We want to bring out a robot kit for children from eight up. The child builds a little two-legged humanoid at the kitchen table with nothing but a small cross-head screwdriver. Then a phone's camera watches their arms, and our app tells the robot over Bluetooth Low Energy what to copy. We expect to sell 60,000 a year. We're a brand, not a factory, so a contract maker will build it. Motors and drives should be common types that more than one supplier has.

Standing with its arms down it should stay within 300 mm high, 250 mm wide and 180 mm deep, and weigh no more than 850 g with batteries. It runs on four AA cells, 6 V, each up to 14.5 mm across and 50.5 mm long. On smooth indoor floors it should do at least 0.2 m/s, turn on the spot, and not fall over when it starts, stops or throws its arms about. The arms have to hang, point forward, go up past the head, stretch out sideways in a T and punch across the chest. A quarter turn of an arm should take no more than half a second, also with a 20 g toy accessory in the hand. Elbows should bend, hands should turn, and both should hold their position.

It has to pass EN 71 and IEC 62115. Assume that some child will put every plug where it doesn't belong: nothing may burn or get destroyed because of that.

# The design

## What the brief loads

At 730 g, my estimate with cells, the robot weighs 0.73 × 9.81 = 7.2 N. Each wheel carries about 3.6 N.

The hard case is a straight, level arm. I estimate 49 g with its centre 62 mm from the shoulder: 0.030 N m. An accessory held 140.5 mm out adds 0.02 × 9.81 × 0.1405 = 0.028 N m. The total is 0.058 N m.

## Legs that don't walk, arms that do move

| Question | Options | Decision |
|---|---|---|
| Getting about | Walking legs; two wheels and a castor; two wheels and glides | A bent knee 40 mm off the load line needs 0.85 × 9.81 × 0.04 = 0.33 N m at the mass limit, over twice a micro servo's 0.15 N m stall. Wheels beside rigid legs, with fixed glides under toe and heel, need two motors and no balance control. A castor adds a rolling part that smooth floors don't need. |
| Powered axes per arm | One, two or three | One can't reach both forward and T. Two can. A 9 g servo at the elbow would add 0.0045 N m to the most loaded servo, before its holder and wires. |
| Leg structure | Separate thigh, shin and foot; one pair of shells from hip to heel | Separate pieces need six half shells a leg and two more joints, at knee and ankle. One pair needs two shells and five screws. |
| Cells | Two layers; one stack of four | Two layers make the back about 14 mm deeper. One stack fits a bay 57 × 60 mm, behind a board 58 mm high. |

## Driving without tipping

A TT gear motor, 1:120, turns at 80 rpm. With 72 mm wheels that is π × 0.072 × 80/60 = 0.30 m/s unloaded. A 48 mm wheel would give 0.20 m/s and leave nothing for load.

If the glides carry half the weight at a friction of 0.3, they drag with 1.1 N. Two motors at their rated 0.04 N m push with 0.08/0.036 = 2.2 N.

The glides lie 76 mm before and 45 mm behind the axle, 1.3 mm clear when upright, so the wheels keep most of the weight. Both arms stretched forward with accessories move the centre of mass by 2 × 0.058/7.2 = 16 mm.

The acetal axle runs in the leg shell, which spares the gearbox much of the wheel's side load. The wheel clicks onto it.

Each leg hangs on two hooks, closed in by the torso's halves. The tyre's middle is 44.5 mm outside the hip face: 3.6 N × 44.5 mm = 0.16 N m, or 12 N over the hooks' 13 mm span.

## Two crossing axes in a shoulder

A vertical swing axis carries a horizontal lift axis, and the two cross. Swing covers 90 degrees either way, lift from 30 back to 150 forward. Lifting forward and then swinging outward gives the T.

| Axis | Needs | Servo gives |
|---|---|---|
| Lift | 0.058 N m, level with 20 g | 0.05 rated, 0.15 stall |
| Swing | No gravity load. For a quarter turn in 0.5 s, at most 0.034 N m, taking all 69 g at 140 mm and 25 rad/s² | 0.05 rated, 0.15 stall |
| Wheel | 1.1 N × 0.036 m / 2 = 0.020 N m | 0.04 rated, 0.17 stall |

A servo's small shaft shouldn't carry the arm's tilt. The upper holder therefore runs on a 16 mm collar of the lower one, and the arm's drum on a 20 mm flanged neck.

The swing axes stand 64 mm from the robot's middle, so that a straight arm passes the leg. The head's ear is then about 34 mm from the swing axis. The upper holder's rear corner has an 8 mm radius: a square corner would sweep 25.7 mm, the round one sweeps 22.4 mm and leaves the 1.1 mm servo wires more room.

## Joints set by hand

In the elbow a 14 × 2 mm O-ring is squeezed by a quarter. I expect about 0.2 N m of friction, over three times the whole arm's load; to be tested. A key stops the bend at 90 degrees either way. A 7 × 2 mm ring holds the wrist. Hand and liner are thin trays, one in the other, because mass at the fingertips costs lift torque.

## Plugs in the wrong place

The battery has a 2.5 mm pitch connector whose plug body is 6.0 × 4.9 mm. The motor sockets' mouths are 4.5 × 3.6 mm and the servo sockets' 6.5 × 3.6 mm, so it enters neither. Swapped motor or servo plugs make the wrong thing move. Every motor has its own resettable fuse, 0.3 A for a servo and 0.35 A for a wheel, behind a 2.5 A main fuse. Every servo's pulse line has a 1 kΩ resistor.

Servo leads run down channels in the holders; the upper one hangs in a loop behind the shoulder. Wheel leads are pinched in a guide, then cross in the open to slots under the belly.

## Pieces at 60,000 a year

| Pieces | Material | Process and what it asks |
|---|---|---|
| Torso, head, arm and leg shells, door, belly panel | ABS, white | Injection moulding; walls 1.6 to 1.9 mm, windows under hooks so that the core forms them |
| Servo holders, trims, visor, wheels, elbow links, hands, contact retainer, switch slider, struts, wire guides | ABS, dark or black | Injection moulding; slides for split pegs |
| Axles, glides, servo levers | Acetal | Injection moulding; they slide or carry a spline |
| Tyres, hand liners | TPE | Injection moulding; grip and stretch |
| Chest lens | PC | Injection moulding, polished |
| Contact plates | Steel DC01, 0.4 mm | Stamped, nickel plated |
| Contact springs | Spring steel, 0.6 mm wire | Coiled, nickel plated |
| Board | FR4 | Two layers, soldered |

Bought: four 9 g servos, two gear motors, connectors, switch, O-rings, washers, door insert and 33 cross-head screws.

## The order in which a child builds it

1. Contacts, retainer and board go into the torso's back.
2. Each leg closes round its motor, strut, wire guide and glides; trims and wheel click on.
3. Legs and lower servo holders are laid in the back. The front, with the head, closes over them with four screws.
4. Cells and door follow.
5. The arms come last, since the powered board must set each servo before its lever goes on.

The same four torso screws open it for repair. All soldering is done at the factory.

## Verdicts

| Target | Verdict |
|---|---|
| 300 × 250 × 180 mm | Met: about 260 high, 239 wide over the arm panels and 242 over turned hands, 160 deep |
| 850 g | 730 g estimated; to be weighed |
| Four AA cells, 6 V | Met: 14.8 mm pitch; 56.3 mm between contacts leaves each spring 5.8 mm |
| 0.2 m/s, turning on the spot | By calculation 0.30 × (1 − 0.020/0.17) = 0.26 m/s at 6 V. Under 6 × (0.2 + 0.035)/0.30 = 4.7 V it misses, so the lowest voltage must be agreed with the buyer; with part-used cells, and turning, to be tested |
| No falling over | To be tested, above all backward, where support ends at 45 mm. At stall the motors push with 2 × 0.17/0.036 = 9.4 N, more than the weight, so ramps for starting and stopping must be worked out first |
| Arm positions | Met with the elbow bent about 40 degrees, if the controller keeps a least lift for each swing; lower, the arm meets thigh, chest or head. A straight arm hangs too, with its swing near zero: the forearm's axis lies 64 + 35.5 = 99.5 mm from the robot's middle, and a turned hand's corner reaches 21.4 mm inward of it, to 78.1 mm. The shin's trim ends at 75.5 mm. With shoulders 10 mm further in, the corner would lie at 68.1 mm and meet the thigh's trim at 71.3 mm. Swung aside, a straight arm needs up to 25 degrees more lift; the controller can't feel the elbow, so there it must always add them, which the model's limits don't do yet; to be tested. A straight arm, 169.5 mm long from a shoulder 243 mm up, ends only 243 − 169.5 − 72 = 1.5 mm above the tyre; whether play in the joints uses that up is to be tested |
| Quarter turn in 0.5 s with 20 g | About 500 × (1 − 0.058/0.15) = 307 deg/s, so 0.29 s plus starting and stopping; to be tested |
| Elbows and hands hold | To be tested |
| Cross-head screwdriver only | Open for the screws: by ISO 7045 an M2 has recess size 0 and an M2.5 size 1, so one size must be fixed for all 33. The factory must press in the door's insert; whether a child can click on wheels and trims by hand is to be tested |
| Common drives | Met by type: many makers sell TT gear motors and 9 g servos. Splines and cases vary, so a second supplier's must be measured against levers and holders |
| Bluetooth Low Energy | Not shown: the radio controller isn't drawn on the board yet and must be chosen |
| EN 71, IEC 62115 | To be tested; the door screw is captive, its 2.5 mm thread behind a 2.2 mm hole |
| Wrong plugs | Battery plug met by shape; a motor plug in the battery's socket gets no current. Swapped servo plugs defeat the least lift, so an arm can stall against the body until its fuse trips; whether the gears survive is to be tested. A two-pin motor plug forced into a servo socket relies on the fuse, to be tested. Across ground and pulse no fuse helps: the motor's 6 Ω would ask 3.3/6 = 0.55 A of the controller. The 1 kΩ resistor in each pulse line holds that to 3.3/1006 = 0.0033 A; whether the servos still read the pulse is to be tested |

Still open:
- A level arm with an accessory asks 16% more than the lift servo's rating, so long holds must be limited: the controller needs a longest hold, worked out from the servo's heating, or the arm a stronger servo.
- There is no slip clutch: the robot must not be lifted by its arms. Either a clutch goes in, or the buyer must say whether a warning will do.

Trade-offs I accept:
- The wheels have no encoders, so it won't drive exactly straight.
- The slide switch is the only stop by hand.
- The upper holder's wall thins to about 1.1 mm at its round corner.

One thing I don't accept: with the phone's link lost, the robot could drive on and off a table. The controller therefore brakes the wheels itself once no command has come for 0.3 s, and no robot may be sold without that. By then the robot has run on by up to 0.30 × 0.3 = 0.09 m, so close to an edge it can still fall. Whether 0.3 s is soon enough, and yet outlasts the link's ordinary gaps, is to be tested.

design.py (build123d, millimetres) builds the pieces and their assembly, and ends with product, the parts list, where each made piece names the folder of its shop programs. Its other words: bodies: what moves as one, the first standing still; joins: how the copies of a body hold; joints: a tree, each at 0 in the pose drawn; holds_by: the pair that keeps a setting, or hand, or load; stops: copies that meet at the end of a range; rolls: how it runs on the floor; cables: drawn only; order: each copy with the way it comes from, and how far; show: about six seconds of the product at work; along: threaded on before the wire is fixed; yearly: how many are made in a year; spec: the ratings, loads, sizes and flows of such a product; turn: leaves its place by turning; drives: what moves each axis; tools: tool points with their payload. Part 1 of 3:

FILE: design.py
"""A build-it-yourself humanoid toy robot: two driven wheels, two servos in each shoulder, elbows and wrists set by hand."""

import math
from functools import cache

from build123d import *


# Mouldings. Each is drawn with its mould opening along Z. An outline is a list of corners (a, b, radius).
WALL, TORSO_WALL, HOLDER_WALL = 1.6, 1.9, 1.9
PLAY = 0.15  # a side, where one moulding sits in another
CRUSH = 0.04  # a crush rib stands so far into the piece whose play it takes up
PEG, PEG_HOLE = 3.0, 2.95  # pegs that keep a piece in place until the next one shuts it in
CLIP, CLIP_HOLE, CLIP_GRIP, CLIP_BARB, CLIP_SLIT = 3.7, 3.8, 5.5, 0.35, 1.1  # split, barbed pegs on which the trims click in
CLIP_POST = CLIP + 2 * CLIP_BARB  # as wide as the barbs, so that the core passes them
SCREW_D, SCREW_L, PILOT = 2.6, 8, 2.15  # thread-forming screws
BOARD_SCREW_D, BOARD_SCREW_L, BOARD_PILOT = 2.2, 6.5, 1.8
BOSS, SPIGOT, WELL, WELL_SEAT = 5.4, 4.4, 5.6, 3.0  # a boss's spigot enters the foot of the screw's well and locates the shells
# Hooks that the torso's wall slides into: span, width, stem, gap for the wall, thickness of the tab
HIP_HOOK, HOLDER_HOOK, HOOK_TAB = (13, 13, 2.6, TORSO_WALL + 0.3, 2.4), (10, 12, 2.4, TORSO_WALL + 0.45, 1.9), 2.2

# Axes
LEG_X = 54  # seam of each leg
AXLE = (4, 36)  # y, z
SHOULDER_X, SHOULDER_Y, LIFT_Z = 64, 8, 243  # so far out that a straight arm hangs clear of the leg, however its hand is turned
UPPER_ARM, FOREARM, FOREARM_SEAM = 51.5, 67.5, 35.5  # lift axis to elbow; elbow to hand; swing axis to the forearm's seam
POSE = {1: dict(swing=-4, lift=22, elbow=38, wrist=-8), -1: dict(swing=8, lift=-5, elbow=45, wrist=20)}  # left, right
WHEEL_TURN = {1: 90, -1: 90}
SWING_RANGE, LIFT_RANGE, ELBOW_STOP = (-90, 90), (-30, 150), 90  # from the straight, hanging arm; the swing counts inward
# The least lift that the controller allows at each swing, with the elbow bent as drawn: lower, the arm meets thigh, chest or head.
# A straight arm needs up to 25 degrees more, except near swing 0, where it hangs clear of the leg; one bent square passes over the thigh.
LIFT_FLOOR = {-90: 0, -45: -10, 10: -5, 20: 5, 70: 5, 75: 50, 80: 105, 90: 120}

# Torso: outlines are (x, z); rows are (z, half width, depth, bow, corner across, corner along), the last three as shares
SEAM_Y, BACK_DEPTH = 10, 25
TORSO_EDGE = [(109, 6), (110.2, 14), (113.5, 22.5), (122, 32), (134, 38.5), (147, 41.3), (160, 42), (175, 42), (190, 42), (204, 42), (215, 41.8), (230, 41.4)]
FRONT_DEPTHS = (2.5, 8, 14.5, 22.5, 28, 31, 33, 34.5, 35, 33, 30, 23)
FRONT_CORNERS = (0.45, 0.45, 0.42, 0.33, 0.22, 0.17, 0.15, 0.14, 0.14, 0.14, 0.14, 0.14)
FRONT_ROWS = [(*e, d, 0.2, c, c + 0.08) for e, d, c in zip(TORSO_EDGE, FRONT_DEPTHS, FRONT_CORNERS)]
BACK_ROWS = [(*e, d, 0.004, c, 0.28) for e, d, c in zip(TORSO_EDGE, (3, 15, 22, 24.5, *(BACK_DEPTH,) * 8), (0.4, 0.35, 0.28, 0.2, 0.16, *(0.15,) * 7))]
SADDLE_Z, SHOULDER_Z = 215.5, 219
SADDLE = [(60, 90, 0), (60, SHOULDER_Z - 1, 0), (29.5, SHOULDER_Z, 2), (26.5, SADDLE_Z, 2), (-26.5, SADDLE_Z, 2), (-29.5, SHOULDER_Z, 2), (-60, SHOULDER_Z - 1, 0), (-60, 90, 0)]
ARCH = [(60, 90, 0), (60, 212, 0), (0, 235, 140), (-60, 212, 0), (-60, 90, 0)]
CHEST = [(0, 167, 50), (37, 181, 2), (37, 235, 0), (-37, 235, 0), (-37, 181, 2)]
CHEST_FIELD = [(0, 173.5, 36), (26, 184, 20), (31.5, 201, 5), (0, 204.5, 200), (-31.5, 201, 5), (-26, 184, 20)]
CHEST_SEAT = [(0, 177.5, 30), (22.5, 186.5, 16), (27.5, 198.5, 3), (0, 201, 200), (-27.5, 198.5, 3), (-22.5, 186.5, 16)]  # seats take the stickers
FAN_SEAT = [(20, 139.5, 3), (31.5, 143, 6), (34.5, 157, 50), (34.5, 167.5, 3), (24, 167.5, 4), (20, 155, 30)]
SWITCH_PLATE = [(7.5, 138, 4), (13.5, 154, 30), (13.5, 166, 3), (-13.5, 166, 3), (-13.5, 154, 30), (-7.5, 138, 4)]
SWITCH_BADGE = [(3.8, 143, 2.5), (6.5, 152, 1.5), (-6.5, 152, 1.5), (-3.8, 143, 2.5)]
BELLY = [(25.5, 100, 0), (20.5, 134.5, 2), (0, 135.8, 150), (-20.5, 134.5, 2), (-25.5, 100, 0)]
BELLY_PEGS, BELLY_SLOT_X, BELLY_LIP = [(-9, 124), (9, 124)], 16.5, (-12, 12, 132.5, 139, 1)  # the lip lies behind the torso's front
LENS_Z, LENS_D, LENS_SEAT, SLOT_Z = 190.3, 18.6, 31, 158.6
TORSO_SCREWS = [(x * s, z) for x, z in ((33, 202), (27, 125)) for s in (1, -1)]
HIP_Z, HIP_X, HIP_DEPTH = 138, 44.45, 9
HIP_BOX = [(HIP_X, HIP_Z - 11, 2.5), (HIP_X, HIP_Z + 11, 2.5), (-HIP_X, HIP_Z + 11, 2.5), (-HIP_X, HIP_Z - 11, 2.5)]
HOLDER_HOOK_Z, HOLDER_FACE_X = 206, 42.1  # where the swing holder lies on the torso
NECK_W, COLLAR_W, COLLAR_Y = 9, 37, (12.8, 20)  # half widths; the collar's front and rear, behind the seam

# Battery bay for four IEC LR6 (AA) cells; depths are behind the torso's seam
CELL_D, CELL_L, CELL_PITCH, BAY_Z, BAY_W, BAY_FLOOR = 14.3, 50.3, 14.8, 165, 28.7, 7
CELL_DEPTH = BAY_FLOOR + CELL_D / 2 + 0.05
CELL_ROWS = [BAY_Z + (1.5 - k) * CELL_PITCH for k in range(4)]
BAY_H = 2 * CELL_PITCH + 0.2
DOOR_W, DOOR_H, DOOR_SEAT, DOOR_SCREW = 30.4, 31.6, 23.2, (0, 201.5)
DOOR_CUP, DOOR_CUP_D, DOOR_CUP_FLOOR = 1.8, 8.2, 1.4  # takes the screw's head flush
# The door's screw is captive, as IEC 62115 asks: its M2.5 thread is driven once through the smaller hole, in which its neck then slides
DOOR_THREAD, DOOR_NECK, DOOR_HOLE, INSERT = (2.5, 4), (1.85, 6), 2.2, (3.5, 4)  # diameters and lengths
DOOR_HEAD = DOOR_SEAT - DOOR_CUP + DOOR_CUP_FLOOR
INSERT_TOP = DOOR_HEAD - DOOR_NECK[1]
STRIP, STRIP_BEND, CONTACT_X, CONTACT_H, CONTACT_W = 0.4, 0.4, 28.15, 14, 8.4  # contact plates
FOOT_DEPTH, BRIDGE_FOOT, TAG_FOOT = BAY_FLOOR - WALL - PLAY - STRIP, 3.5, 7.5
CONTACT_CORNER, TAG_HOLE = 2, (1, 5.5)  # the hole for the lead: diameter, distance from the plate's face
SPRING_D, SPRING_WIRE, SPRING_FREE, SPRING_FITTED = 5.5, 0.6, 8.5, 2 * CONTACT_X - CELL_L
BRIDGES = [(1, BAY_Z + CELL_PITCH), (1, BAY_Z - CELL_PITCH), (-1, BAY_Z)]  # end of the bay (1: right, seen from behind), height
TAGS = [(-1, CELL_ROWS[0]), (-1, CELL_ROWS[3])]  # minus, plus
LEG_DEPTH = FOOT_DEPTH - 0.05 - WALL  # of the retainer's legs
RETAINER_PEGS = [(25.3 * s, BAY_Z + CELL_PITCH * t) for s in (1, -1) for t in (1, -1)]
RETAINER_FEET = [(27 * s, z) for s in (1, -1) for z in (154, 172.5)]  # the board lies on them

# Board, seen from the front, about its middle
BOARD_Z, BOARD_W, BOARD_H, BOARD_T, BOARD_CUTS = 172.5, 78, 58, 1.6, (11, 14)  # wide enough to bring the servos' sockets to the wall
BOARD_HOLES, BOARD_HOLE = [(x * s, y) for x, y in ((19.5, 22.5), (16.5, -14.5)) for s in (1, -1)], 3
SWITCH_AT, SWITCH_TRAVEL, SLIDER_Z, LED_AT = (0, -8.5), 4, 27.5, (0, LENS_Z - BOARD_Z)
SLIDER_HALF, SLIDER_T, SLIDER_PLAY = 12, 1.5, 0.2  # the slider's plate runs under two rails
SERVO_SOCKETS = [((42 * s, y), 90 * s) for y in (8, -7.5) for s in (1, -1)]  # mouth, turn; JST PH, 2.0 pitch, flush with the torso's side
MOTOR_SOCKETS = [((10 * s, -29.5), 0) for s in (1, -1)]  # JST PH, 2.0 pitch: left wheel, right wheel; too small for the battery's plug
POWER_SOCKET = ((-11.5, 29), 180)  # JST XH, 2.5 pitch: battery
PH, XH = (7.9, 7.6, 4.8), (7.4, 11.5, 6.1)  # socket's width, length, height
PH_PITCH = 2
PH_TWO_PIN = (PH[0] - PH_PITCH, *PH[1:])

# Head: rows as for the torso
HEAD_Y, EAR_Z, EAR_X, EAR_R, EAR_SEAT = -4, 235.5, 30.2, 9, 26.9
HEAD_EDGE = [(213, 20.5), (219, 24.4), (227, 26.9), (236, 27.3), (245, 26.2), (251, 23), (255, 16.5), (256.8, 9), (257.3, 4)]
FACE_ROWS = [(*e, d, 0.17, 0.3, 0.5) for e, d in zip(HEAD_EDGE, (15.5, 18, 19.5, 20, 19, 16.5, 11.5, 5.5, 2))]
SKULL_ROWS = [(*e, d, 0.12, 0.45, 0.6) for e, d in zip(HEAD_EDGE, (21, 24, 25.7, 26, 24.5, 21, 14.5, 7, 2.5))]
VISOR = [(17.8, 212, 1), (20, 230, 60), (17.8, 243, 6), (0, 244.8, 120), (-17.8, 243, 6), (-20, 230, 60), (-17.8, 212, 1)]
VISOR_SEAT, VISOR_PEGS, HEAD_SCREWS = 10.5, [(-9, 228), (9, 228)], [(-13, 244), (13, 244)]

# Leg: outlines are (y, z); levels are (distance from the seam, outline or inset of the level before)
KNEE, HEEL, SOLE = (-29, 106.5), (57.5, 30.5), 2.5
KNEE_W, HEEL_W, SHIN_W, CALF_W, THIGH_W, THIGH_CROWN = 16, 22, 15.5, 19.3, 9.5, 14.5
THIGH = [(-27, 122, 6), (-12, 142.5, 45), (6, 153, 40), (23, 155.5, 5), (40, 146, 25), (46, 128, 25), (43, 112, 5), (20, 103, 40), (-8, 97, 20), (-27, 100, 6)]
THIGH_OVAL = ((3, 127.5), 19.5, 12.5, 50)  # centre, half axes, slant
KNEE_RING = [(0, [(-40, 86, 2), (-47.5, 106, 24), (-41.5, 126, 13), (-18, 126.5, 3), (-11, 105, 8), (-16, 86, 3)]), (5.6, 0.25)]
SHIN = [(0, [(-40, 92, 2), (-42.5, 72, 80), (-37, 50, 80), (-27, 28, 2), (27, 28, 2), (20, 58, 60), (5, 85, 30), (-9, 95.5, 8)]), (8.5, 0.9),
        (SHIN_W, [(-30.5, 90.5, 3), (-34, 75, 60), (-29.5, 53, 70), (-19, 29.5, 2), (22, 29.5, 2), (16, 58, 60), (1.5, 82.5, 30), (-11, 93.5, 8)])]
CALF = [(-23.5, 88.5, 3), (-27, 75, 50), (-22.5, 53, 50), (-12, 38.5, 5), (-3, 39.5, 5), (10, 56, 16), (-4, 77, 50), (-17.5, 89, 4)]
FOOT_FRONT, BAND_L, TOE_W = -42, 15.5, 19.6
FOOT = [(0, [(FOOT_FRONT, SOLE, 0.6), (55, SOLE, 2), (55, 30, 2), (40, 35.5, 2), (FOOT_FRONT, 35.5, 1)]), (16.6, 0.4),
        ((21.5, -0.02), [(FOOT_FRONT + 0.6, SOLE + 0.6, 0.6), (54.3, SOLE + 0.6, 2), (54.3, 9, 2), (40, 11, 2), (FOOT_FRONT + 0.6, 12, 1)])]
TOE = [(0, [(-32, SOLE + 0.1, 1), (-32, 32.5, 1), (-58, 30.5, 8), (-71.5, 26, 18), (-80.5, 15.5, 18), (-79.5, SOLE + 0.1, 2)]),
       (9.5, [(-32.3, SOLE + 0.35, 1), (-32.3, 32.2, 1), (-58, 30.2, 8), (-69.5, 24.8, 18), (-77, 15, 18), (-76.5, SOLE + 0.35, 2)]),
       (14.6, [(-32.5, SOLE + 0.5, 1), (-32.5, 31.9, 1), (-56.5, 29.7, 6), (-64.5, 22.5, 18), (-70.5, 14, 18), (-70.5, SOLE + 0.5, 2)]),
       (TOE_W, [(-32.7, SOLE + 0.7, 1), (-32.7, 12.5, 1), (-54, 12.5, 4), (-58.5, 11, 8), (-60.5, 8, 6), (-60.5, SOLE + 0.7, 2)])]
BAND_CATCH = (FOOT_FRONT - BAND_L - 0.4, -49, 5.5, 8.2)
# Glides under toe and heel, so far out that their friction cannot trip the robot; the gap outlasts the play of axles and hips, so the wheels keep the weight
GLIDES, GLIDE_GAP, GLIDE_D, GLIDE_NECK = (-72, 49), 1.3, 8, 3
STRUT_MID, STRUT_SLANT, STRUT_R, STRUT_FREE, STRUT_LUG, STRUT_RIBS = (42.5, 76), 23.5, 7, 25, 21, 7
GUIDE_Y, GUIDE_EYE, GUIDE_HALF = 13, 42, 1.7  # before the strut; up it; half its thickness
SHIN_PANEL = [(-25, 92, 3), (-33, 80, 20), (-27.5, 55, 60), (-16, 37.5, 2), (-8, 48, 3), (13, 53.5, 3), (9, 67, 40), (-9, 88, 30)]
SHIN_PEGS, THIGH_PEG, HEEL_PEG = [(-21, 80), (-14.5, 63)], 10, 11
LEG_SCREWS = [(-14, 125), (33, 124), (-35.5, 85.5), HEEL, (-50, 18.5)]  # the fourth is reached through the heel disc; the last lies under the toe band
MOTOR_TURN = -62  # the motor leans forward in the shin

# Wheel: from the rim's inner face outward; the tyre's lip lies behind that face
TYRE_R, RIM_R, TYRE_IN, TYRE_W, TYRE_LIP, SPOKES, HUB_SEAT, AXLE_D, AXLE_HEX = 36, 33, 26.5, 17, 1, 6, 19, 9, 6
SPOKE = [(7.6, -3.2, 2), (26, -9.2, 12), (36, -9.8, 0), (36, 9.8, 0), (26, 9.2, 12), (7.6, 3.2, 2)]
HUB_WELL_R, HUB_WELL_FLOOR = 14, 15

# Servo holders: X runs back from the servo's axis, Y along that axis from under its ears
HOLDER_X, HOLDER_Y, HOLDER_W = (-10.5, 18.85), (-20.5, 8.85), 8.15
HOLDER_REACH = SHOULDER_X - HOLDER_FACE_X
LIFT_CORNER_R = 8  # the lift holder's corner swings past the ear with the servo's lead between them
LEAD_X, LEAD_OUT_X = -7.4, 2.4  # the lead's channel before the servo; its slot in the swing holder's foot
SWING_EARS_Z, LIFT_EARS = 217, 3
CATCH_Y, CATCH_T, CATCH_REACH = (-13, -3.5), 1.2, 4.5
CATCH_BARB, CATCH_ROOM = 0.55, 0.25  # the barb's back slopes: the catch passes its crest with this room, and draws the cover down as it springs in
LEVER_FOOT, LEVER_H, LEVER_HUB = 11.3, 3.7, 8  # above the ears; height to the screw's seat; diameter
SWING_PLATE, LIFT_PLATE = (1.9, 1.8), (4.4, 2.4)  # a lever's plate: above its foot, thickness
LIFT_KEY, LIFT_KEY_TAPER = (5, 9.6), 1.2  # half width and half length of the plate on which the arm's shells wedge; degrees
# Bearings that keep the arm's tilt off the servos' shafts: the lift tub's frame runs on the swing holder's collar, and the arm's drum on a flanged neck
THRUST_R, THRUST_Y, COLLAR_R, JOURNAL_R, FLANGE_R = 8, 11.25, 13, 10, 11.4

# Upper arm: outlines are (out from the swing axis, up from the lift axis); levels go forward or back from the seam
ARM_END, ARM_INSIDE, ARM_SIDE = 11.8 - UPPER_ARM, 23, 52.3  # the inside clears the swing servo's ears at any swing
UPPER = [(0, [(30, 16.8, 3), (40.5, 16, 6), (49, 8, 14), (ARM_SIDE, -5, 40), (ARM_SIDE, -27, 30), (47.5, ARM_END, 3), (26.5, ARM_END, 3), (ARM_INSIDE, -25, 18), (ARM_INSIDE, -7, 20)]),
         (9, [(31, 16.5, 3), (39.8, 15.6, 6), (48.1, 7.4, 14), (ARM_SIDE - 0.4, -5, 40), (ARM_SIDE - 0.4, -27, 30), (46.8, ARM_END + 0.25, 3), (27.5, ARM_END + 0.25, 3), (ARM_INSIDE + 0.7, -25, 18), (ARM_INSIDE + 0.9, -7, 20)]),
         (13, [(32.3, 15.5, 3), (38, 14.4, 6), (45, 6, 14), (48.5, -5, 40), (48.5, -25.5, 30), (43.5, ARM_END + 1.4, 3), (29.5, ARM_END + 1.4, 3), (25.3, -24, 18), (26.3, -7, 20)]),
         (19.5, [(31, -3, 2), (34, -2, 3), (36.5, -4, 4), (39, -9, 20), (39, -20, 20), (36.5, -25, 3), (31.5, -25, 3), (29.3, -19, 10), (29.3, -9, 10)])]
DRUM_R, DRUM_IN, DRUM_CONE = 13.2, 14.5, 0.65
ARM_PANEL, ARM_SCREW, ARM_PINS = (-16.5, 17.5, 8.8), (31, -19), [(40.5, 5), (33, -32)]  # the panel's centre, half length, half width
TONGUE_W, TONGUE_T, TONGUE_L = 13, 6.6, 32  # the elbow link's tongue, from the elbow's axis

# Forearm and hand: along the forearm from the elbow, and across
EYE_R, LINK_R, LINK_FACE, STUB_R, STEM_D, FORE_W = 10.8, 11.5, 3, 7, 7, 15.5
STOP_R, STOP_HALF = 6, 20  # the stop key on the link's boss: radius, half its angle
EYE_STEPS = (12, 14.5)  # on the inner side
ELBOW_WELL, ELBOW_SEAT, WASHER = 7.4, 2.2, (3.2, 7, 0.5)  # the screw clamps an ISO 7089 M3 washer on the link's boss
ELBOW_RING, ELBOW_SQUEEZE, RING_SEAT = 14, 0.25, 1.9  # the O-ring that gives the elbow its friction, and its seat in the eye
FORE = [(0, [(6, 6, 2), (32, 22, 24), (56.5, 13, 3), (56.5, -13, 3), (32, -22, 24), (6, -6, 2)]), (5, 0.8),
        (11.5, [(8.5, 5.8, 2), (32, 16.5, 20), (52.5, 9.5, 3), (52.5, -9.5, 3), (32, -16.5, 20), (8.5, -5.8, 2)]),
        (FORE_W, [(21, 6, 3), (32, 11, 14), (43, 7, 3), (43, -7, 3), (32, -11, 14), (21, -6, 3)])]
FORE_PANEL = [(24.5, 6, 4), (32.5, 8.8, 16), (40.5, 7, 4), (40.5, -7, 4), (32.5, -8.8, 16), (24.5, -6, 4)]
FORE_PEGS, FORE_SCREWS = [(28.5, 0), (36.5, 0)], [(19.5, 0), (46.5, 0)]
STEM_L, RING_AT, RING_CORD, RING_SQUEEZE = 10, 3.3, 2, 0.18  # from the hand to the stem's flange, and to the O-ring that gives the wrist its friction
# The hand's profile: along the forearm from the wrist, and out through the back of the hand
HAND_BACK = [(2, -17, 0), (0.3, -8, 8), (0, 0, 0), (0.3, 9.3, 2), (14, 16.2, 15), (33.3, 16.2, 14), (49.6, 1.2, 0)]
HAND_PALM = [(45, -3.4, 0), (31, 9.2, 8), (15, 9.2, 8), (9.3, 6.3, 3), (8.3, -17, 0.6)]
HAND_PLAN = [(-2, 13, 0), (22, 15, 200), (52, 12.8, 0), (52, -12.8, 0), (22, -15, 200), (-2, -13, 0)]
# Hand and liner are two trays, one in the other, to spare the lift servo
HAND_WALL, HAND_EDGE = 1.4, 1.8
LINER_BED = [(3.3, -17, 0), (3.7, 9.4, 1), (14.3, 14.8, 13.6), (32.8, 14.8, 12.6), (48.6, 0.2, 0)]
LINER_BACK = [(7.5, -17, 0), (8.5, 6.7, 3.8), (14.9, 10, 8.8), (31.3, 10, 8.8), (46.7, -3.9, 0)]
LINER_FACE = [(45.8, -4.9, 0), (30.8, 8.6, 7.4), (15.2, 8.6, 7.4), (9.9, 5.9, 2.4), (8.9, -17, 0)]
FINGERTIPS = [(44.9, -3.65, 0), (49.3, 0.75, 0), (50.5, -0.3, 0.4), (46, -4.8, 0)]
PALM_HOLE, PALM_HEX, LINER_PEGS = (21.5, 0), 8.5, [(19, -8.8), (19, 8.8)]
FINGER_GROOVES, GROOVE_W = [(25, -7), (29, 0), (25, 7)], 2.4

# Bought units, to their data sheets
SERVO_L, SERVO_W, SERVO_EARS, SERVO_EAR_T, SERVO_UP, SERVO_DOWN, SERVO_AXIS = 22.8, 12.2, 32.3, 2.5, 6.8, 15.9, 6.1
SERVO_COLLAR, SERVO_TOP, SERVO_GEAR, SPLINE_D, SPLINE_TEETH, SPLINE_TOP = 11.6, 10.8, (6.6, 5.6), 4.8, 21, 13.8
SERVO_LEAD = 4 - SERVO_DOWN  # it leaves the end face under the output
TT_W, TT_T, TT_SHAFT, TT_FLAT, TT_OUT, TT_LUG, TT_END = 22.5, 18.8, 5.4, 3.7, 9, 14.3, -53
TT_TAB_X, TT_TAB_Z, TT_TAB_W, TT_STRAP_W = TT_END + 5, 8.2, 2.2, TT_W + 1.8
CAPACITOR_D, CAPACITOR_T, CAPACITOR_LEAD = 5, 2.5, 0.5
SWITCH_BODY, SWITCH_LEVER = (12.7, 6.9, 8), (4, 3, 4)
SWITCH_PITCH, SWITCH_HOLE = 4.7, 1.6  # the board's holes for its three pins of 1.2 by 0.4
WIRE, BATTERY_WIRE = 1.1, 1.3


# Shapes that the pieces are built from

def around(corners):
    """Each corner with the one before and the one after it."""
    return zip(corners[-1:] + corners[:-1], corners, corners[1:] + corners[:1])


def legs(before, corner, after):
    """The two sides that leave a corner, and the tangent of half the angle between them."""
    u, v = (Vector(q[0] - corner[0], q[1] - corner[1]) for q in (before, after))
    return u, v, math.tan(math.radians(u.get_angle(v)) / 2)


def fitted(corners):
    """The outline with each radius cut down to what its sides have room for."""
    want = [c[2] / legs(b, c, a)[2] for b, c, a in around(corners)]
    room = [min(1, *(0.97 * side.length / (w + other or 1) for side, other in zip(legs(*three), (wb, wa)))) for three, (wb, w, wa) in zip(around(corners), around(want))]
    return [(x, y, r * share) for (x, y, r), share in zip(corners, room)]


def inward(corners):
    """For each side, the direction into the outline."""
    turn = math.copysign(1, sum(c[0] * a[1] - a[0] * c[1] for _, c, a in around(corners)))
    return [Vector(c[1] - a[1], a[0] - c[0]).normalized() * turn for _, c, a in around(corners)]


def inset(corners, by):
    """The outline moved inward, by one distance or by one for each side."""
    by, ways, out = by if isinstance(by, list) else [by] * len(corners), inward(corners), []
    for k, (x, y, r) in enumerate(fitted(corners)):
        m, n, d, e = ways[k - 1], ways[k], by[k - 1], by[k]
        move = (m + n) * ((d + e) / 2 / (1 + m.dot(n))) + (m - n) * ((d - e) / 2 / max(1 - m.dot(n), 0.5))
        hollow = legs(corners[k - 1], corners[k], corners[(k + 1) % len(corners)])[1].dot(m) < 0
        out.append((x + move.X, y + move.Y, r and max(r + (d + e) / 2 * (1 if hollow else -1), 0.3)))
    return out


def height(level, x):
    """A level is a height, or (height, slope along X)."""
    return level[0] + level[1] * x if isinstance(level, tuple) else level


def outline(corners, level=0):
    """The closed wire through the corners, rounded."""
    lift, turns = lambda p: Vector(p.X, p.Y, height(level, p.X)), []
    for before, corner, after in around(fitted(corners)):
        u, v, tangent = legs(before, corner, after)
        p, r, u, v = Vector(*corner[:2]), corner[2], u.normalized(), v.normalized()
        turns.append([lift(q) for q in (p + u * (r / tangent), p + (u + v).normalized() * (r * math.hypot(1, 1 / tangent) - r), p + v * (r / tangent))])
    edges = []
    for corner, (_, turn, following) in zip(corners, around(turns)):
        if corner[2]:
            edges.append(Edge.make_three_point_arc(*turn))
        edges.append(Edge.make_line(turn[2], following[0]))
    return Wire(edges)


def box(x0, x1, y0, y1, r=0):
    return [(x0, y0, r), (x1, y0, r), (x1, y1, r), (x0, y1, r)]


def flipped(corners):
    return [(-x, y, r) for x, y, r in corners]


def oval(centre, a, b, slant=0, toward=None):
    """An oval as a rounded polygon; with toward, its corners face those of that outline."""
    turn = lambda x, y, angle: Vector(x, y).rotate(Axis.Z, angle)
    spots = [turn(x - centre[0], y - centre[1], -slant) for x, y, _ in toward or []]
    angles = [math.atan2(p.Y / b, p.X / a) for p in spots] or [math.radians(15 + 30 * k) for k in range(12)]
    return [(centre[0] + p.X, centre[1] + p.Y, 99) for p in (turn(1.04 * a * math.cos(t), 1.04 * b * math.sin(t), slant) for t in angles)]


def hexagon(centre, across, r=0):
    """Corners on X."""
    return [(centre[0] + across / math.sqrt(3) * math.cos(math.radians(60 * k)), centre[1] + across / math.sqrt(3) * math.sin(math.radians(60 * k)), r) for k in range(6)]


def prism(corners, root, tip, draft=1.0):
    """The outline at height root, drawn to height tip and narrowing by the draft."""
    if not draft:
        return Solid.extrude(Face(outline(corners, root)), (0, 0, tip - root))
    return Solid.make_loft([outline(corners, root), outline(inset(corners, abs(tip - root) * math.tan(math.radians(draft))), tip)], ruled=True)


def turned(profile, at=(0, 0)):
    """A profile (radius, height) revolved about Z."""
    return Pos(*at) * Rot(0, 0, 37) * Solid.revolve(Face(Wire.make_polygon([(r, 0, z) for r, z in profile])), 360, Axis.Z)


def post(at, d, root, tip, draft=0.7):
    """A round post or core pin, d across at its tip."""
    return turned([(0, root), (d / 2 + abs(tip - root) * math.tan(math.radians(draft)), root), (d / 2, tip), (0, tip)], at)


def rib(corners, root, tip, draft=0.7):
    """A rib that has this outline at its tip."""
    return prism(corners, tip, root, -draft)


def mound(levels, wall=0.0, soft=0.7):
    """A faceted body that rises from Z = 0 through its levels, with softened creases. With wall: the room inside it."""
    rows = []
    for level, corners in levels:
        rows.append((level if isinstance(level, tuple) else (level, 0), fitted(corners) if isinstance(corners, list) else inset(rows[-1][1], corners)))
    if wall:
        faces = []  # for each band and side: how much it looks sideways and how much up
        for (low, below), (high, above) in zip(rows, rows[1:]):
            runs = [Vector(p[0] + q[0] - a[0] - b[0], p[1] + q[1] - a[1] - b[1]).dot(way) / 2 for (_, a, b), (_, p, q), way in zip(around(below), around(above), inward(below))]
            faces.append([Vector(high[0] - low[0], max(run, 0)).normalized() for run in runs])
        hollow = [((-1, 0), inset(rows[0][1], wall))]
        for k, (level, corners) in enumerate(rows[1:], 1):
            drop = wall if k == len(faces) else wall * min(1, 1.1 * sum(n.Y for band in faces[k - 1:k + 1] for n in band) / (2 * len(corners)) + 0.25)
            by = [min(max((wall - n.Y * drop) / n.X for n in sides), 1.3 * wall) for sides in zip(*faces[k - 1:k + 1])]
            hollow.append(((level[0] - drop, level[1]), inset(corners, by)))
        rows = hollow
    elif soft:
        def toward(a, b):
            share = min(0.3, soft / math.hypot(b[0][0] - a[0][0], sum(math.dist(p[:2], q[:2]) for p, q in zip(a[1], b[1])) / len(a[1])))
            mix = lambda p, q: tuple(u + (v - u) * share for u, v in zip(p, q))
            return mix(a[0], b[0]), [mix(p, q) for p, q in zip(a[1], b[1])]
        ends = rows + [(rows[-1][0], inset(rows[-1][1], soft))]
        rows = rows[:1] + [toward(ends[k], ends[k + step]) for k in range(1, len(rows)) for step in (-1, 1)][:-1] + ends[-1:]
    return Solid.make_loft([outline(corners, level) for level, corners in rows], ruled=True)


def barrel(at, r, w, edge, wall=0.0):
    """A drum along Z with a chamfered end. With wall: the room inside it."""
    r, w, edge, top = r - wall, w - wall, max(edge - 0.6 * wall, 0.3), r - wall - 0.018 * w
    return turned([(0, -bool(wall)), (r, -bool(wall)), (top, w - edge), (top - 0.3 * edge, w - 0.3 * edge), (top - edge, w), (0, w)], at)


def lying(profile):
    """A profile (radius, x) revolved about X: a round body that lies in the parting plane."""
    return Rot(-90, 0, 0) * Solid.revolve(Face(Wire.make_polygon([(x, r, 0) for r, x in profile])), 360, Axis.X)


def even(rows, count=26):
    """Rows at even steps, on curves that pass through the given ones and never overshoot them."""
    steps = [math.hypot(b[0] - a[0], max(abs(b[1] - a[1]), abs(b[2] - a[2]))) for a, b in zip(rows, rows[1:])]
    rates = [[(v - u) / h for u, v in zip(a, b)] for a, b, h in zip(rows, rows[1:], steps)]
    slopes = [rates[0], *([2 * p * q / (p + q) if p * q > 0 else 0 for p, q in zip(a, b)] for a, b in zip(rates, rates[1:])), rates[-1]]
    out = []
    for i in range(count):
        s, k = i * sum(steps) / (count - 1), 0
        while k < len(steps) - 1 and s > steps[k]:
            s, k = s - steps[k], k + 1
        t, h = s / steps[k], steps[k]
        out.append([(1 + 2 * t) * (1 - t) ** 2 * a + t * (1 - t) ** 2 * h * p + t * t * (3 - 2 * t) * b + t * t * (t - 1) * h * q for a, b, p, q in zip(rows[k], rows[k + 1], slopes[k], slopes[k + 1])])
    return out


def hull(rows, wall=0.0):
    """A smooth half body, lofted along Y through sections with drafted sides, round corners and a bowed crown.
    With wall: what lies that far inside it (outside, if negative)."""
    wide, deep = max(r[1] for r in rows), max(r[2] for r in rows)
    tip = min(rows[0], rows[-1], key=lambda r: r[1])[0]  # the end that closes
    full = min((r[0] for r in rows if r[1] > 0.98 * wide), key=lambda y: abs(y - tip))
    wires = []
    for y, w, d, bow, across, along in even(rows):
        closing = math.copysign(max(0, (full - y) / (full - tip)) ** 0.6, full - tip)
        y += wall * closing
        w, d, base = w - wall * (w / wide) ** 1.5, d - wall * (d / deep) ** 1.5, -bool(wall)
        shoulder = w * (1 - across)
        knee = (w - 0.03 * d, d * (1 - bow) - 2 * bow * d / shoulder * (w - 0.03 * d - shoulder))
        side = (knee[0] + (w - knee[0]) * along, knee[1] + (base - knee[1]) * along)
        half = [(w, base), side, knee, (shoulder, d * (1 - bow))]
        p = [Vector(x, y + 0.014 * closing * z, z) for x, z in (*half, (0, d * (1 + bow)), *((-x, z) for x, z in half[::-1]))]
        wires.append(Wire([Edge.make_line(p[0], p[1]), Edge.make_bezier(*p[1:4]), Edge.make_bezier(*p[3:6]), Edge.make_bezier(*p[5:8]), Edge.make_line(p[7], p[8]), Edge.make_line(p[8], p[0])]))
    return Solid.make_loft(wires)


def above(level=0):
    return prism(box(-300, 300, -300, 300), level, 100, 0)


def across(corners, half):
    """A profile (X, Z) drawn along Y to both sides."""
    return Rot(90, 0, 0) * prism(corners, -half, half, 0)


def both_ways(corners, up, down, draft=1.0):
    """An outline that narrows above and below the parting at Z = 0."""
    return prism(corners, 0, up, draft) + prism(corners, 0, -down, draft)


def pair(shape, plane=Plane.YZ):
    return [shape, shape.mirror(plane)]


def notch(corners, top):
    """An opening in a shell's wall, from its rim up to top."""
    return prism(inset(corners, -0.03), -2, top)


def well_wall(at):
    return post(at, WELL + 2.8, 40, 0)


def well_hole(at):
    """Seat for the other shell's spigot, the screw's clearance hole, and the well that its head goes down."""
    spigot, shank = SPIGOT / 2 + 0.08, SCREW_D / 2 + 0.15
    return turned([(0, -2), (spigot, -2), (spigot, 1.35), (shank, 1.35), (shank, WELL_SEAT), (WELL / 2, WELL_SEAT), (WELL / 2 + 0.5, 42), (0, 42)], at)


def boss(at):
    return post(at, BOSS, 40, 0)


def spigot(at):
    return turned([(0, 0.5), (SPIGOT / 2, 0.5), (SPIGOT / 2, -0.9), (SPIGOT / 2 - 0.3, -1.2), (0, -1.2)], at)


def pilot(at, mouth, floor, d=PILOT):
    """A pilot hole with its lead-in."""
    way = math.copysign(1, floor - mouth)
    return turned([(0, mouth - way), (d / 2 + 0.3, mouth - way), (d / 2 + 0.3, mouth), (d / 2, mouth + 0.3 * way), (d / 2 - 0.01 * abs(floor - mouth), floor), (0, floor)], at)


def peg(at, root, tip, d=PEG):
    way = math.copysign(0.35, tip - root)
    return turned([(0, root), (d / 2, root), (d / 2, tip - way), (d / 2 - 0.35, tip), (0, tip)], at)


def bore(at, d, z0, z1):
    return post(at, d, z0, z1, 0)


def clip(at, face=0.0):
    """A split peg under a face; its barbs open behind the boss that it goes through."""
    r, foot = CLIP / 2, face - CLIP_GRIP - 0.1
    barb = turned([(0, foot), (r - CLIP_BARB, foot), (r, foot - 0.15), (r, foot - 0.4), (r - 0.45, foot - 1.3), (0, foot - 1.3)], (CLIP_BARB, 0))
    leg = (bore((0, 0), CLIP, face + 0.5, foot - 0.3) + barb) & rib(box(CLIP_SLIT / 2 + 0.05, 3, -3, 3), face + 1, foot - 2, 0.6)
    return [Pos(*at) * half for half in pair(leg)]


def clip_boss(at, face):
    return post(at, CLIP + 2.6, face + 0.5, face - CLIP_GRIP)


def clip_hole(at, face):
    """Narrowest where the barbs catch."""
    return post(at, CLIP_HOLE, face + 1, face - CLIP_GRIP - 0.2, 0.6)


def hooks(at, size, face):
    """Two hooks, back to back and tied by a web, on a face at that height."""
    span, width, stem, gap, tab = size
    edge, top = span / 2, face + gap
    hook = prism(box(-width / 2, width / 2, edge - stem, edge), face - 0.5, top + tab + 0.05) + prism(box(-width / 2 + 0.15, width / 2 - 0.15, edge - 1, edge + HOOK_TAB), top, top + tab)
    web = prism(box(-1, 1, 1 - edge, edge - 1), face - 0.4, top + tab - 0.1)
    return [Pos(*at) * h - hook_windows(at, size, face) for h in (*pair(hook, Plane.XZ), web)]


def hook_windows(at, size, face):
    """The windows through which the core forms the hooks' undersides."""
    span, width, _, gap, _ = size
    window = rib(box(-width / 2 - 0.05, width / 2 + 0.05, span / 2 - 0.1, span / 2 + HOOK_TAB + 0.1), -1, face + gap, 0.6)
    return [Pos(*at) * w for w in pair(window, Plane.XZ)]


def honeycomb(at, size, bar, root, tip):
    """The relief of a hexagon in a ring of six bars."""
    side = [(-0.19 * size, size / 2 - bar, 0.3), (0.19 * size, size / 2 - bar, 0.3), (0.19 * size + 0.5 * bar, size / 2, 0.3), (-0.19 * size - 0.5 * bar, size / 2, 0.3)]
    return [prism(hexagon(at, 0.38 * size, 0.5), root, tip, 8), *(Pos(*at) * Rot(0, 0, 60 * k) * prism(side, root, tip, 8) for k in range(6))]


def spline(d, z0, z1):
    """The servo's 21-tooth spline."""
    corners = [((d / 2 - 0.25 * (k % 2)) * math.cos(k * math.pi / SPLINE_TEETH), (d / 2 - 0.25 * (k % 2)) * math.sin(k * math.pi / SPLINE_TEETH), 0) for k in range(2 * SPLINE_TEETH)]
    return prism(corners, z0, z1, 0)


# Where the links stand. s is 1 on the robot's left (+x) and -1 on its right.

SIDES = (1, -1)
FLIP = Rot(180, 0, 0)
FRONT = Location(Plane((0, SEAM_Y, 0), (1, 0, 0), (0, -1, 0)))
BACK = Location(Plane((0, SEAM_Y, 0), (-1, 0, 0), (0, 1, 0)))
FACE, SKULL = (Pos(0, HEAD_Y - SEAM_Y, 0) * place for place in (FRONT, BACK))
BOARD = FRONT * Pos(0, BOARD_Z, 0)
STRUT = Location((*STRUT_MID, 0), (0, 0, 90 + STRUT_SLANT))  # in the leg; X runs up the strut
MOTOR = Location((*AXLE, 0), (0, 0, MOTOR_TURN))  # in the leg; the motor lies at -X
SERVO = Location(Plane((0, 0, 0), (-1, 0, 0), (0, 1, 0)))  # in its holder


def facing(way):
    """Turned over, if the way is negative."""
    return FLIP if way < 0 else Location()


def leg_at(s):
    return Location(Plane((s * LEG_X, 0, 0), (0, 1, 0), (1, 0, 0)))


def on_leg(s, at, out, slant=0):
    """A place on the leg's side, out from its seam (negative: on the inner side), with Z away from the seam."""
    return leg_at(s) * Pos(*at, s * out) * Rot(0, 0, slant) * facing(s * out)


def motor_at(s):
    """Z along the wheel's axis, outward."""
    return leg_at(s) * MOTOR * facing(s)


def wheel_at(s):
    return motor_at(s) * Pos(0, 0, TYRE_IN) * Rot(0, 0, WHEEL_TURN[s])


def guide_at(s):
    return leg_at(s) * STRUT * Pos(0, GUIDE_Y)


def glide_at(y):
    """In the leg; X runs up from the glide's crown."""
    return Location((y, GLIDE_GAP, 0), (0, 0, 90))


def lower_holder_at(s):
    return Location(Plane((s * SHOULDER_X, SHOULDER_Y, SWING_EARS_Z), (0, 1, 0), (1, 0, 0)))


def shoulder_at(s):
    """Where the swing and lift axes cross, swung."""
    return Pos(s * SHOULDER_X, SHOULDER_Y, LIFT_Z) * Rot(0, 0, -s * POSE[s]["swing"])


def upper_holder_at(s):
    return shoulder_at(s) * Location(Plane((s * LIFT_EARS, 0, 0), (0, 1, 0), (0, 0, -s)))


def swing_output_at(s):
    """Z up the swing axis from the servo's ears; X toward the head."""
    return shoulder_at(s) * Location(Plane((0, 0, SWING_EARS_Z - LIFT_Z), (-s, 0, 0), (0, 0, 1)))


def arm_at(s):
    """X along the lift axis, outward; Y up the upper arm."""
    return shoulder_at(s) * Rot(-POSE[s]["lift"], 0, 0) * Location(Plane((0, 0, 0), (s, 0, 0), (0, -s, 0)))


def lift_output_at(s):
    """Z along the lift axis from the servo's ears; X down the upper arm."""
    return arm_at(s) * Location(Plane((LIFT_EARS, 0, 0), (0, -1, 0), (1, 0, 0)))


def elbow_at(s):
    """Z along the elbow's axis, outward; X away from the shoulder."""
    return lift_output_at(s) * Pos(UPPER_ARM, 0, FOREARM_SEAM - LIFT_EARS)


def forearm_at(s):
    return elbow_at(s) * Rot(0, 0, -s * POSE[s]["elbow"])


def hand_at(s):
    return forearm_at(s) * Pos(FOREARM, 0, 0) * Rot(-s * POSE[s]["wrist"], 0, 0)


def socket_at(mouth, turn):
    """A socket's mouth on the board; the plug comes from -Y."""
    return BOARD * Pos(*mouth, BOARD_T) * Rot(0, 0, turn)


def contact_at(end, z):
    """Under a contact's foot, at its face; X points out of the bay."""
    return BACK * Pos(end * CONTACT_X, z, FOOT_DEPTH) * Rot(0, 0, 90 - 90 * end)


def cell_at(k, along):
    """A place on the axis of cell k, from the contact at its minus end."""
    way = (-1) ** k
    return BACK * Location(Plane((way * (along - CONTACT_X), CELL_ROWS[k], CELL_DEPTH), z_dir=(way, 0, 0)))


def screw_in(well, way=1):
    return Pos(*well, way * WELL_SEAT) * facing(way)


# Torso. A skin is the outer body of a shell, or with wall what lies that far inside it.

def relief(corners, high, *fields):
    """A raised part of the chest, with fields left in it."""
    return hull(FRONT_ROWS, -high) & (prism(corners, 15, 45, 0) - [prism(field, 10, 50, 0) for field in fields])


@cache
def torso_skin(front, wall=0.0):
    seats = (CHEST_SEAT, FAN_SEAT, flipped(FAN_SEAT))
    with BuildPart() as skin:
        add(hull(FRONT_ROWS if front else BACK_ROWS, wall))
        if front and not wall:
            add(relief(CHEST, 1.3, CHEST_FIELD))
            add(relief(SWITCH_PLATE, 1.1, SWITCH_BADGE, box(-9.5, 9.5, SLOT_Z - 4, SLOT_Z + 4, 3.5)))
            add([relief(inset(seat, -1.3), 0.8, inset(seat, 0.4)) for seat in seats])
            add([prism(seat, 15, 45, 0) - hull(FRONT_ROWS, 0.5) for seat in seats], mode=Mode.SUBTRACT)
        add(prism(inset(SADDLE if front else ARCH, wall), -2, 45), mode=Mode.INTERSECT)
        if not wall:
            top = [edge for face in skin.faces() if face.bounding_box().min.Y > SADDLE_Z - 1.5 for edge in face.edges()]
            fillet([edge for edge in top if top.count(edge) == 1 and edge.center().Z > 1], 1.5)
        add(mound([(0, HIP_BOX), (HIP_DEPTH, 0.2)], wall))
    return skin.part


def torso_windows(front):
    """Openings that the core forms."""
    cuts = []
    for x, z, (span, width, *_), side, end in ((41.8, HIP_Z, HIP_HOOK, 0.25, 0.03), (39, HOLDER_HOOK_Z, HOLDER_HOOK, 0.1, -CRUSH)):  # the torso's screws draw the shells onto the hooks
        cuts += pair(notch(box(x, x + 5.5, z - span / 2 - side, z + span / 2 + side), width / 2 + end))
    if not front:
        tongue = prism(box(-4.4, 4.4, BAY_Z - BAY_H - 2.6, BAY_Z - BAY_H + 0.4), 2, DOOR_SEAT - WALL)
        return cuts + [tongue, notch(box(-COLLAR_W - 0.5, COLLAR_W + 0.5, 212, 240), COLLAR_Y[1])]
    for (x, y), _ in SERVO_SOCKETS:
        cuts.append(notch(box(x - 4, x + 4, BOARD_Z + y - 4.4, BOARD_Z + y + 4.4), BOARD_T + PH[2] + 0.5))
    cuts.append(notch(box(-NECK_W - 0.35, NECK_W + 0.35, 211, 218), SEAM_Y - HEAD_Y + PLAY))
    return cuts + [bore((0, LENS_Z), LENS_D, 20, 39), prism(box(-5.6, 5.6, SLOT_Z - 2.3, SLOT_Z + 2.3, 2.2), 27, 36)]

def holder_ribs():
    """Crush ribs on both faces of the wall, between a swing holder's face and its hooks"""
    tabs = HOLDER_FACE_X - HOLDER_HOOK[3]
    outside = [prism(box(41, HOLDER_FACE_X + CRUSH, z - 0.5, z + 0.5), 0, 7.5, 0.5) for z in (HOLDER_HOOK_Z - 8.2, HOLDER_HOOK_Z + 8.2)]
    inside = [rib(box(tabs + 0.015, 40.5, z - 0.5, z + 0.5), 17, 0, 0.5) for z in (HOLDER_HOOK_Z - 6.2, HOLDER_HOOK_Z + 6.2)]
    return [one for shape in outside + inside for one in pair(shape)]


def belly_opening(by=0.0):
    return prism(inset(BELLY, by), -2, 34, 0.8)


def make_torso_front():
    run = SLIDER_HALF + SWITCH_TRAVEL / 2 + 0.5
    with BuildPart() as room:
        add(torso_skin(True, TORSO_WALL))
        add([boss(p) for p in TORSO_SCREWS], mode=Mode.SUBTRACT)
        add(post((0, LENS_Z), LENS_D + 3, 40, LENS_SEAT), mode=Mode.SUBTRACT)
        add([rib(box(-run, run, z - 0.55, z + 0.55), 40, SLIDER_Z + SLIDER_T + SLIDER_PLAY) for z in (SLOT_Z - 3.2, SLOT_Z + 7.5)], mode=Mode.SUBTRACT)
    with BuildPart() as shell:
        add(torso_skin(True))
        add(room.part, mode=Mode.SUBTRACT)
        add([*torso_windows(True), belly_opening(-0.25)], mode=Mode.SUBTRACT)
        add([*holder_ribs(), *(spigot(p) for p in TORSO_SCREWS)])
        add([pilot(p, -1.2, 21 if p[1] > BAY_Z else 12) for p in TORSO_SCREWS], mode=Mode.SUBTRACT)
    return shell.part


def belly_slots():
    return pair(notch(box(BELLY_SLOT_X - 2.2, BELLY_SLOT_X + 2.2, 105, 117), 2.6))


def belly_lip(wall):
    """All that lies over the belly panel's lip, down to that far inside the torso's skin."""
    return rib(box(*BELLY_LIP), 35, 15) - hull(FRONT_ROWS, wall)


def make_belly_panel():
    with BuildPart() as room:
        add(hull(FRONT_ROWS, TORSO_WALL))
        add([belly_lip(TORSO_WALL + 1.2), *(post(p, PEG + 2.6, 40, 0) for p in BELLY_PEGS)], mode=Mode.SUBTRACT)
    with BuildPart() as panel:
        add(hull(FRONT_ROWS))
        add(belly_opening(0.25), mode=Mode.INTERSECT)
        add(pair(mound([(0, oval((BELLY_SLOT_X, 112.3), 4.4, 2.4, 18)), (5, 0.6)])))  # hoods over the motors' leads
        add(room.part, mode=Mode.SUBTRACT)
        add(belly_lip(TORSO_WALL + 2.3) & hull(FRONT_ROWS, TORSO_WALL + 0.25))
        add([*belly_slots(), *(turned([(0, -1), (PEG_HOLE / 2, -1), (PEG_HOLE / 2, 2.8), (PEG_HOLE / 2 - 0.2, 20), (0, 20)], p) for p in BELLY_PEGS)], mode=Mode.SUBTRACT)
    return panel.part


def door_outline(by=0.0):
    ear, top = DOOR_SCREW[1] + 4.8, BAY_Z + DOOR_H
    half = [(DOOR_W, BAY_Z - DOOR_H, 0.8), (DOOR_W, top, 0.8), (4.8, top, 1.8), (4.8, ear, 4.6)]
    return inset(half + flipped(half)[::-1], by)


def bay(by=0.0):
    """The battery bay and the door's rebate, grown by a wall or a part of one."""
    pocket = prism(box(-BAY_W - by, BAY_W + by, BAY_Z - BAY_H - by, BAY_Z + BAY_H + by, 0.5 + by), BAY_FLOOR - by, 30, -0.7)
    return pocket + prism(door_outline(-0.2 - by), DOOR_SEAT - by, 30, 0) + post(DOOR_SCREW, DOOR_CUP_D + 0.4 + 2 * by, 26, DOOR_SEAT - DOOR_CUP - by)


def contact_slits():
    """The plates come through the bay's floor from the front, with their springs at their free length."""
    spans = [(end, z, (CELL_PITCH + CONTACT_W) / 2) for end, z in BRIDGES] + [(end, z, CONTACT_W / 2) for end, z in TAGS]
    slits = [box(end * (BAY_W - 1.1), end * (BAY_W + 0.01), z - half - PLAY, z + half + PLAY) for end, z, half in spans]
    slits += [box(-(-1) ** k * (CONTACT_X - SPRING_FREE - 0.5), -(-1) ** k * CONTACT_X, z - SPRING_D / 2 - 0.3, z + SPRING_D / 2 + 0.3) for k, z in enumerate(CELL_ROWS)]
    return [prism(slit, 4, BAY_FLOOR + 0.3, 0) for slit in slits]


def polarity_ribs():
    """Beside each plus contact: they keep the flat end of a reversed cell off it."""
    foot = CONTACT_W / 2 + 0.55
    return [rib(box((-1) ** k * (CONTACT_X - 0.5), (-1) ** k * (BAY_W + 0.6), z + foot, z + foot + 1.2), BAY_FLOOR - 0.5, CELL_DEPTH + 3.5) for k, z in enumerate(CELL_ROWS)]


def make_torso_back():
    board_posts, insert_foot = [(x, BOARD_Z + y) for x, y in BOARD_HOLES], INSERT_TOP - INSERT[1]
    with BuildPart() as room:
        add(torso_skin(False, TORSO_WALL))
        add(bay(WALL), mode=Mode.SUBTRACT)
        add([well_wall(p) for p in TORSO_SCREWS], mode=Mode.SUBTRACT)
        add([post(p, BOSS, 30, 0) for p in board_posts], mode=Mode.SUBTRACT)
        add([post(DOOR_SCREW, 2 * INSERT[0], 30, insert_foot), *(post(p, 3.8, 30, 0) for p in BELLY_PEGS)], mode=Mode.SUBTRACT)
    with BuildPart() as shell:
        add(torso_skin(False))
        add(room.part, mode=Mode.SUBTRACT)
        add(bay(), mode=Mode.SUBTRACT)
        add([*torso_windows(False), *contact_slits()], mode=Mode.SUBTRACT)
        add([well_hole(p) for p in TORSO_SCREWS], mode=Mode.SUBTRACT)
        add([pilot(p, 0, 5.5, BOARD_PILOT) for p in board_posts], mode=Mode.SUBTRACT)
        add(bore(DOOR_SCREW, INSERT[0], insert_foot - 1, INSERT_TOP), mode=Mode.SUBTRACT)  # the insert goes in from inside, so the screw draws it against a shoulder
        add(post(DOOR_SCREW, DOOR_THREAD[0] + 0.4, DOOR_SEAT, INSERT_TOP - 1), mode=Mode.SUBTRACT)  # room for the thread to back out
        add([rib(box(-20, 20, z - CELL_PITCH / 2 - 0.6, z - CELL_PITCH / 2 + 0.6), BAY_FLOOR - 0.5, BAY_FLOOR + 3.5) for z in CELL_ROWS[:3]])  # between the cells
        add([*polarity_ribs(), *holder_ribs()])
        add([*(peg(p, 0.5, -3.2) for p in BELLY_PEGS), *(peg(p, BAY_FLOOR - 1, FOOT_DEPTH - 2.3) for p in RETAINER_PEGS)])
    return shell.part


def make_battery_door():
    top, foot = BACK_DEPTH - DOOR_SEAT, BAY_Z - BAY_H
    with BuildPart() as door:
        add(prism(door_outline(), 0, top, 2))
        add(honeycomb((0, BAY_Z - 2), 48, 5, top - 0.2, top + 0.6))
        add(prism(box(-4, 4, foot + 0.1, foot + 1.6), 0.2, -3.3))  # the tongue catches under the bay's rim
        add(prism(box(-3.9, 3.9, foot - 2, foot + 1), -1.75, -3.25))
        add([rib(box(x - 0.6, x + 0.6, BAY_Z - 27, BAY_Z + 27), 0.2, BAY_FLOOR + CELL_D + 0.35 - DOOR_SEAT) for x in (-15, 15)])  # keep the cells down
        add(post(DOOR_SCREW, DOOR_CUP_D, 0.2, -DOOR_CUP))
        add([bore(DOOR_SCREW, DOOR_HOLE, -3, 3), post(DOOR_SCREW, WELL, 3, DOOR_CUP_FLOOR - DOOR_CUP)], mode=Mode.SUBTRACT)
    return door.part


def deck_line(drop, half=COLLAR_W):
    """The saddle's line across the retainer, lowered."""
    return [(x if abs(x) < 50 else math.copysign(half, x), (z if abs(x) < 50 else SHOULDER_Z - 0.25) - drop, r) for x, z, r in SADDLE[1:-1]]


def make_contact_retainer():
    """Fills the top of the back behind the head; its two legs lock the contact plates."""
    front, rear = COLLAR_Y
    deck = lambda z, top, under, half: outline(deck_line(top, half) + deck_line(under, half)[::-1], z)
    leg = [(23, SADDLE_Z - 1.2, 0), (27.8, SADDLE_Z - 1.2, 0), (27.8, 196.5, 1), (31, 194, 1), (31, 136.5, 1), (22.5, 136.5, 1), (22.5, 190, 9)]
    with BuildPart() as collar:
        add(prism(ARCH, -2, rear - PLAY))
        add(prism(deck_line(WALL + 0.05) + [(-COLLAR_W, 240, 0), (COLLAR_W, 240, 0)], front, rear), mode=Mode.INTERSECT)
        add(prism(inset(ARCH, WALL), front + WALL, 30, -1), mode=Mode.SUBTRACT)
    with BuildPart() as retainer:
        add(collar.part)
        add(Solid.make_loft([deck(0.1, 0.35, 1.85, COLLAR_W - 0.1), deck(LEG_DEPTH, 0.29, 1.92, COLLAR_W), deck(front + 0.5, 0.1, 1.7, COLLAR_W - 0.2)], ruled=True))
        add(pair(prism(leg, LEG_DEPTH, LEG_DEPTH + WALL)))
        add([post(p, 2.4, LEG_DEPTH + 0.5, PLAY) for p in RETAINER_FEET])
        add([bore(p, PEG_HOLE, 0, 6) for p in RETAINER_PEGS], mode=Mode.SUBTRACT)
    return retainer.part


def contact(width, foot):
    """A plate that stands against the bay's end wall; its foot lies under that wall."""
    with BuildPart() as plate:
        with BuildSketch(Plane.XZ) as section:
            Polygon((0, 0), (foot, 0), (foot, STRIP), (STRIP, STRIP), (STRIP, CONTACT_H), (0, CONTACT_H), align=None)
            fillet(section.vertices().sort_by_distance((0, 0, 0))[0], STRIP_BEND + STRIP)
            fillet(section.vertices().sort_by_distance((STRIP, STRIP, 0))[0], STRIP_BEND)
        extrude(amount=width / 2, both=True)
        fillet(plate.edges().filter_by(Axis.X).group_by(Axis.Z)[-1], CONTACT_CORNER)
    return plate.part


def make_bridge_contact():
    return contact(CELL_PITCH + CONTACT_W, BRIDGE_FOOT)


def make_end_contact():
    with BuildPart() as plate:
        add(contact(CONTACT_W, TAG_FOOT))
        with Locations((TAG_HOLE[1], 0, 0)):
            Cylinder(TAG_HOLE[0] / 2, 2, mode=Mode.SUBTRACT)
    return plate.part


def make_contact_spring():
    """The sleeve that the coil fills with a cell in the bay"""
    with BuildPart() as spring:
        with BuildSketch():
            Circle(SPRING_D / 2)
            Circle(SPRING_D / 2 - SPRING_WIRE, mode=Mode.SUBTRACT)
        extrude(amount=SPRING_FITTED)
    return spring.part


def board_outline():
    (small, large), x, y = BOARD_CUTS, BOARD_W / 2, BOARD_H / 2
    half = [(x - large, -y), (x, large - y), (x, y - small), (x - small, y)]
    return half + [(-a, b) for a, b in half[::-1]]


def make_board():
    with BuildPart() as board:
        with BuildSketch():
            Polygon(*board_outline(), align=None)
            with Locations(*BOARD_HOLES):
                Circle(BOARD_HOLE / 2, mode=Mode.SUBTRACT)
            with Locations(SWITCH_AT), GridLocations(SWITCH_PITCH, 0, 3, 1):
                Circle(SWITCH_HOLE / 2, mode=Mode.SUBTRACT)
        extrude(amount=BOARD_T)
    return board.part


def make_chest_lens():
    """Pressed in from behind up to its flange. Its rod brings the light from the LED, round which three legs stand on the board."""
    r, floor = LENS_D / 2 + 0.04, BOARD_T + 0.2 - LENS_SEAT
    leg = rib(box(3.3, 4.5, -0.6, 0.6), 5.6, floor, 0.55) + rib(box(1, 4, -0.55, 0.55), 5.8, floor + 10.2, 0.55)
    with BuildPart() as lens:
        with BuildSketch(Plane.XZ):
            with BuildLine():
                Polyline((0.8, 7.4), (0, 7.4), (0, floor + 9.9), (1.7, floor + 9.9), (2, 5.4), (r - 1.9, 3.8), (r - 1.7, -1.5), (r + 1.4, -1.5), (r + 1.3, 0), (r, 0), (r, 2.5), (r - 0.1, 3.9), (r - 0.8, 4.7), (7, 4.7))
                RadiusArc((7, 4.7), (0.8, 7.4), -10.5)
            make_face()
        revolve(axis=Axis.Z)
        add([Rot(0, 0, 120 * k) * leg for k in range(3)])
    return lens.part


def make_switch_slider():
    """A stalk that grips the switch's lever and slides on its case, a plate that runs under the torso's rails, and the knob."""
    knob, (long, wide, _), foot = SLOT_Z - BOARD_Z - SWITCH_AT[1], SWITCH_LEVER, BOARD_T + SWITCH_BODY[2] + SLIDER_PLAY - SLIDER_Z
    with BuildPart() as slider:
        add(prism(box(-SLIDER_HALF, SLIDER_HALF, knob - 3.8, 4, 1.5), 0, SLIDER_T))
        add(prism(box(-3.6, 3.6, -3.1, 3.1, 1), 0.2, foot, 0.7))
        add(prism(box(-long / 2 - 0.01, long / 2 + 0.01, -wide / 2 - 0.01, wide / 2 + 0.01), foot - 0.2, -0.2, 0.6), mode=Mode.SUBTRACT)
        add(mound([(1, box(-2.6, 2.6, knob - 2, knob + 2, 1.9)), (6.4, 0.1)], soft=0.5))
    return slider.part


# Head

@cache
def head_skin(front, wall=0.0):
    ear = lying([(0, 20), (13.5 - wall, 20), (12.2 - wall, 27 - wall / 2), (10.6 - wall / 2, EAR_X - 0.2 - wall), (0, EAR_X + 0.3 - wall)]) & above(-bool(wall))
    with BuildPart() as skin:
        add(hull(FACE_ROWS if front else SKULL_ROWS, wall))
        if not front and not wall:  # rings and studs on the nape
            rings = [bore((0, 226), d, 15, 35) - bore((0, 226), d - 2.6, 10, 40) for d in (24, 14)]
            add(hull(SKULL_ROWS, -0.5) & (rings[0] + rings[1] + bore((0, 226), 3.5, 15, 35) + pair(bore((11.5, 232.5), 5.5, 15, 35))))
        add(prism(box(-50, 50, SADDLE_Z + 0.1 + wall, 280), -2, 45, 0.7), mode=Mode.INTERSECT)
        add(pair(Pos(0, EAR_Z) * ear))
    return skin.part


def ear_holes():
    return pair(Pos(0, EAR_Z) * lying([(0, 27), (EAR_R, 27), (EAR_R, 32), (0, 32)]))


def visor_pocket(by=0.0):
    return prism(inset(VISOR, -by), VISOR_SEAT - by, 25, -1)
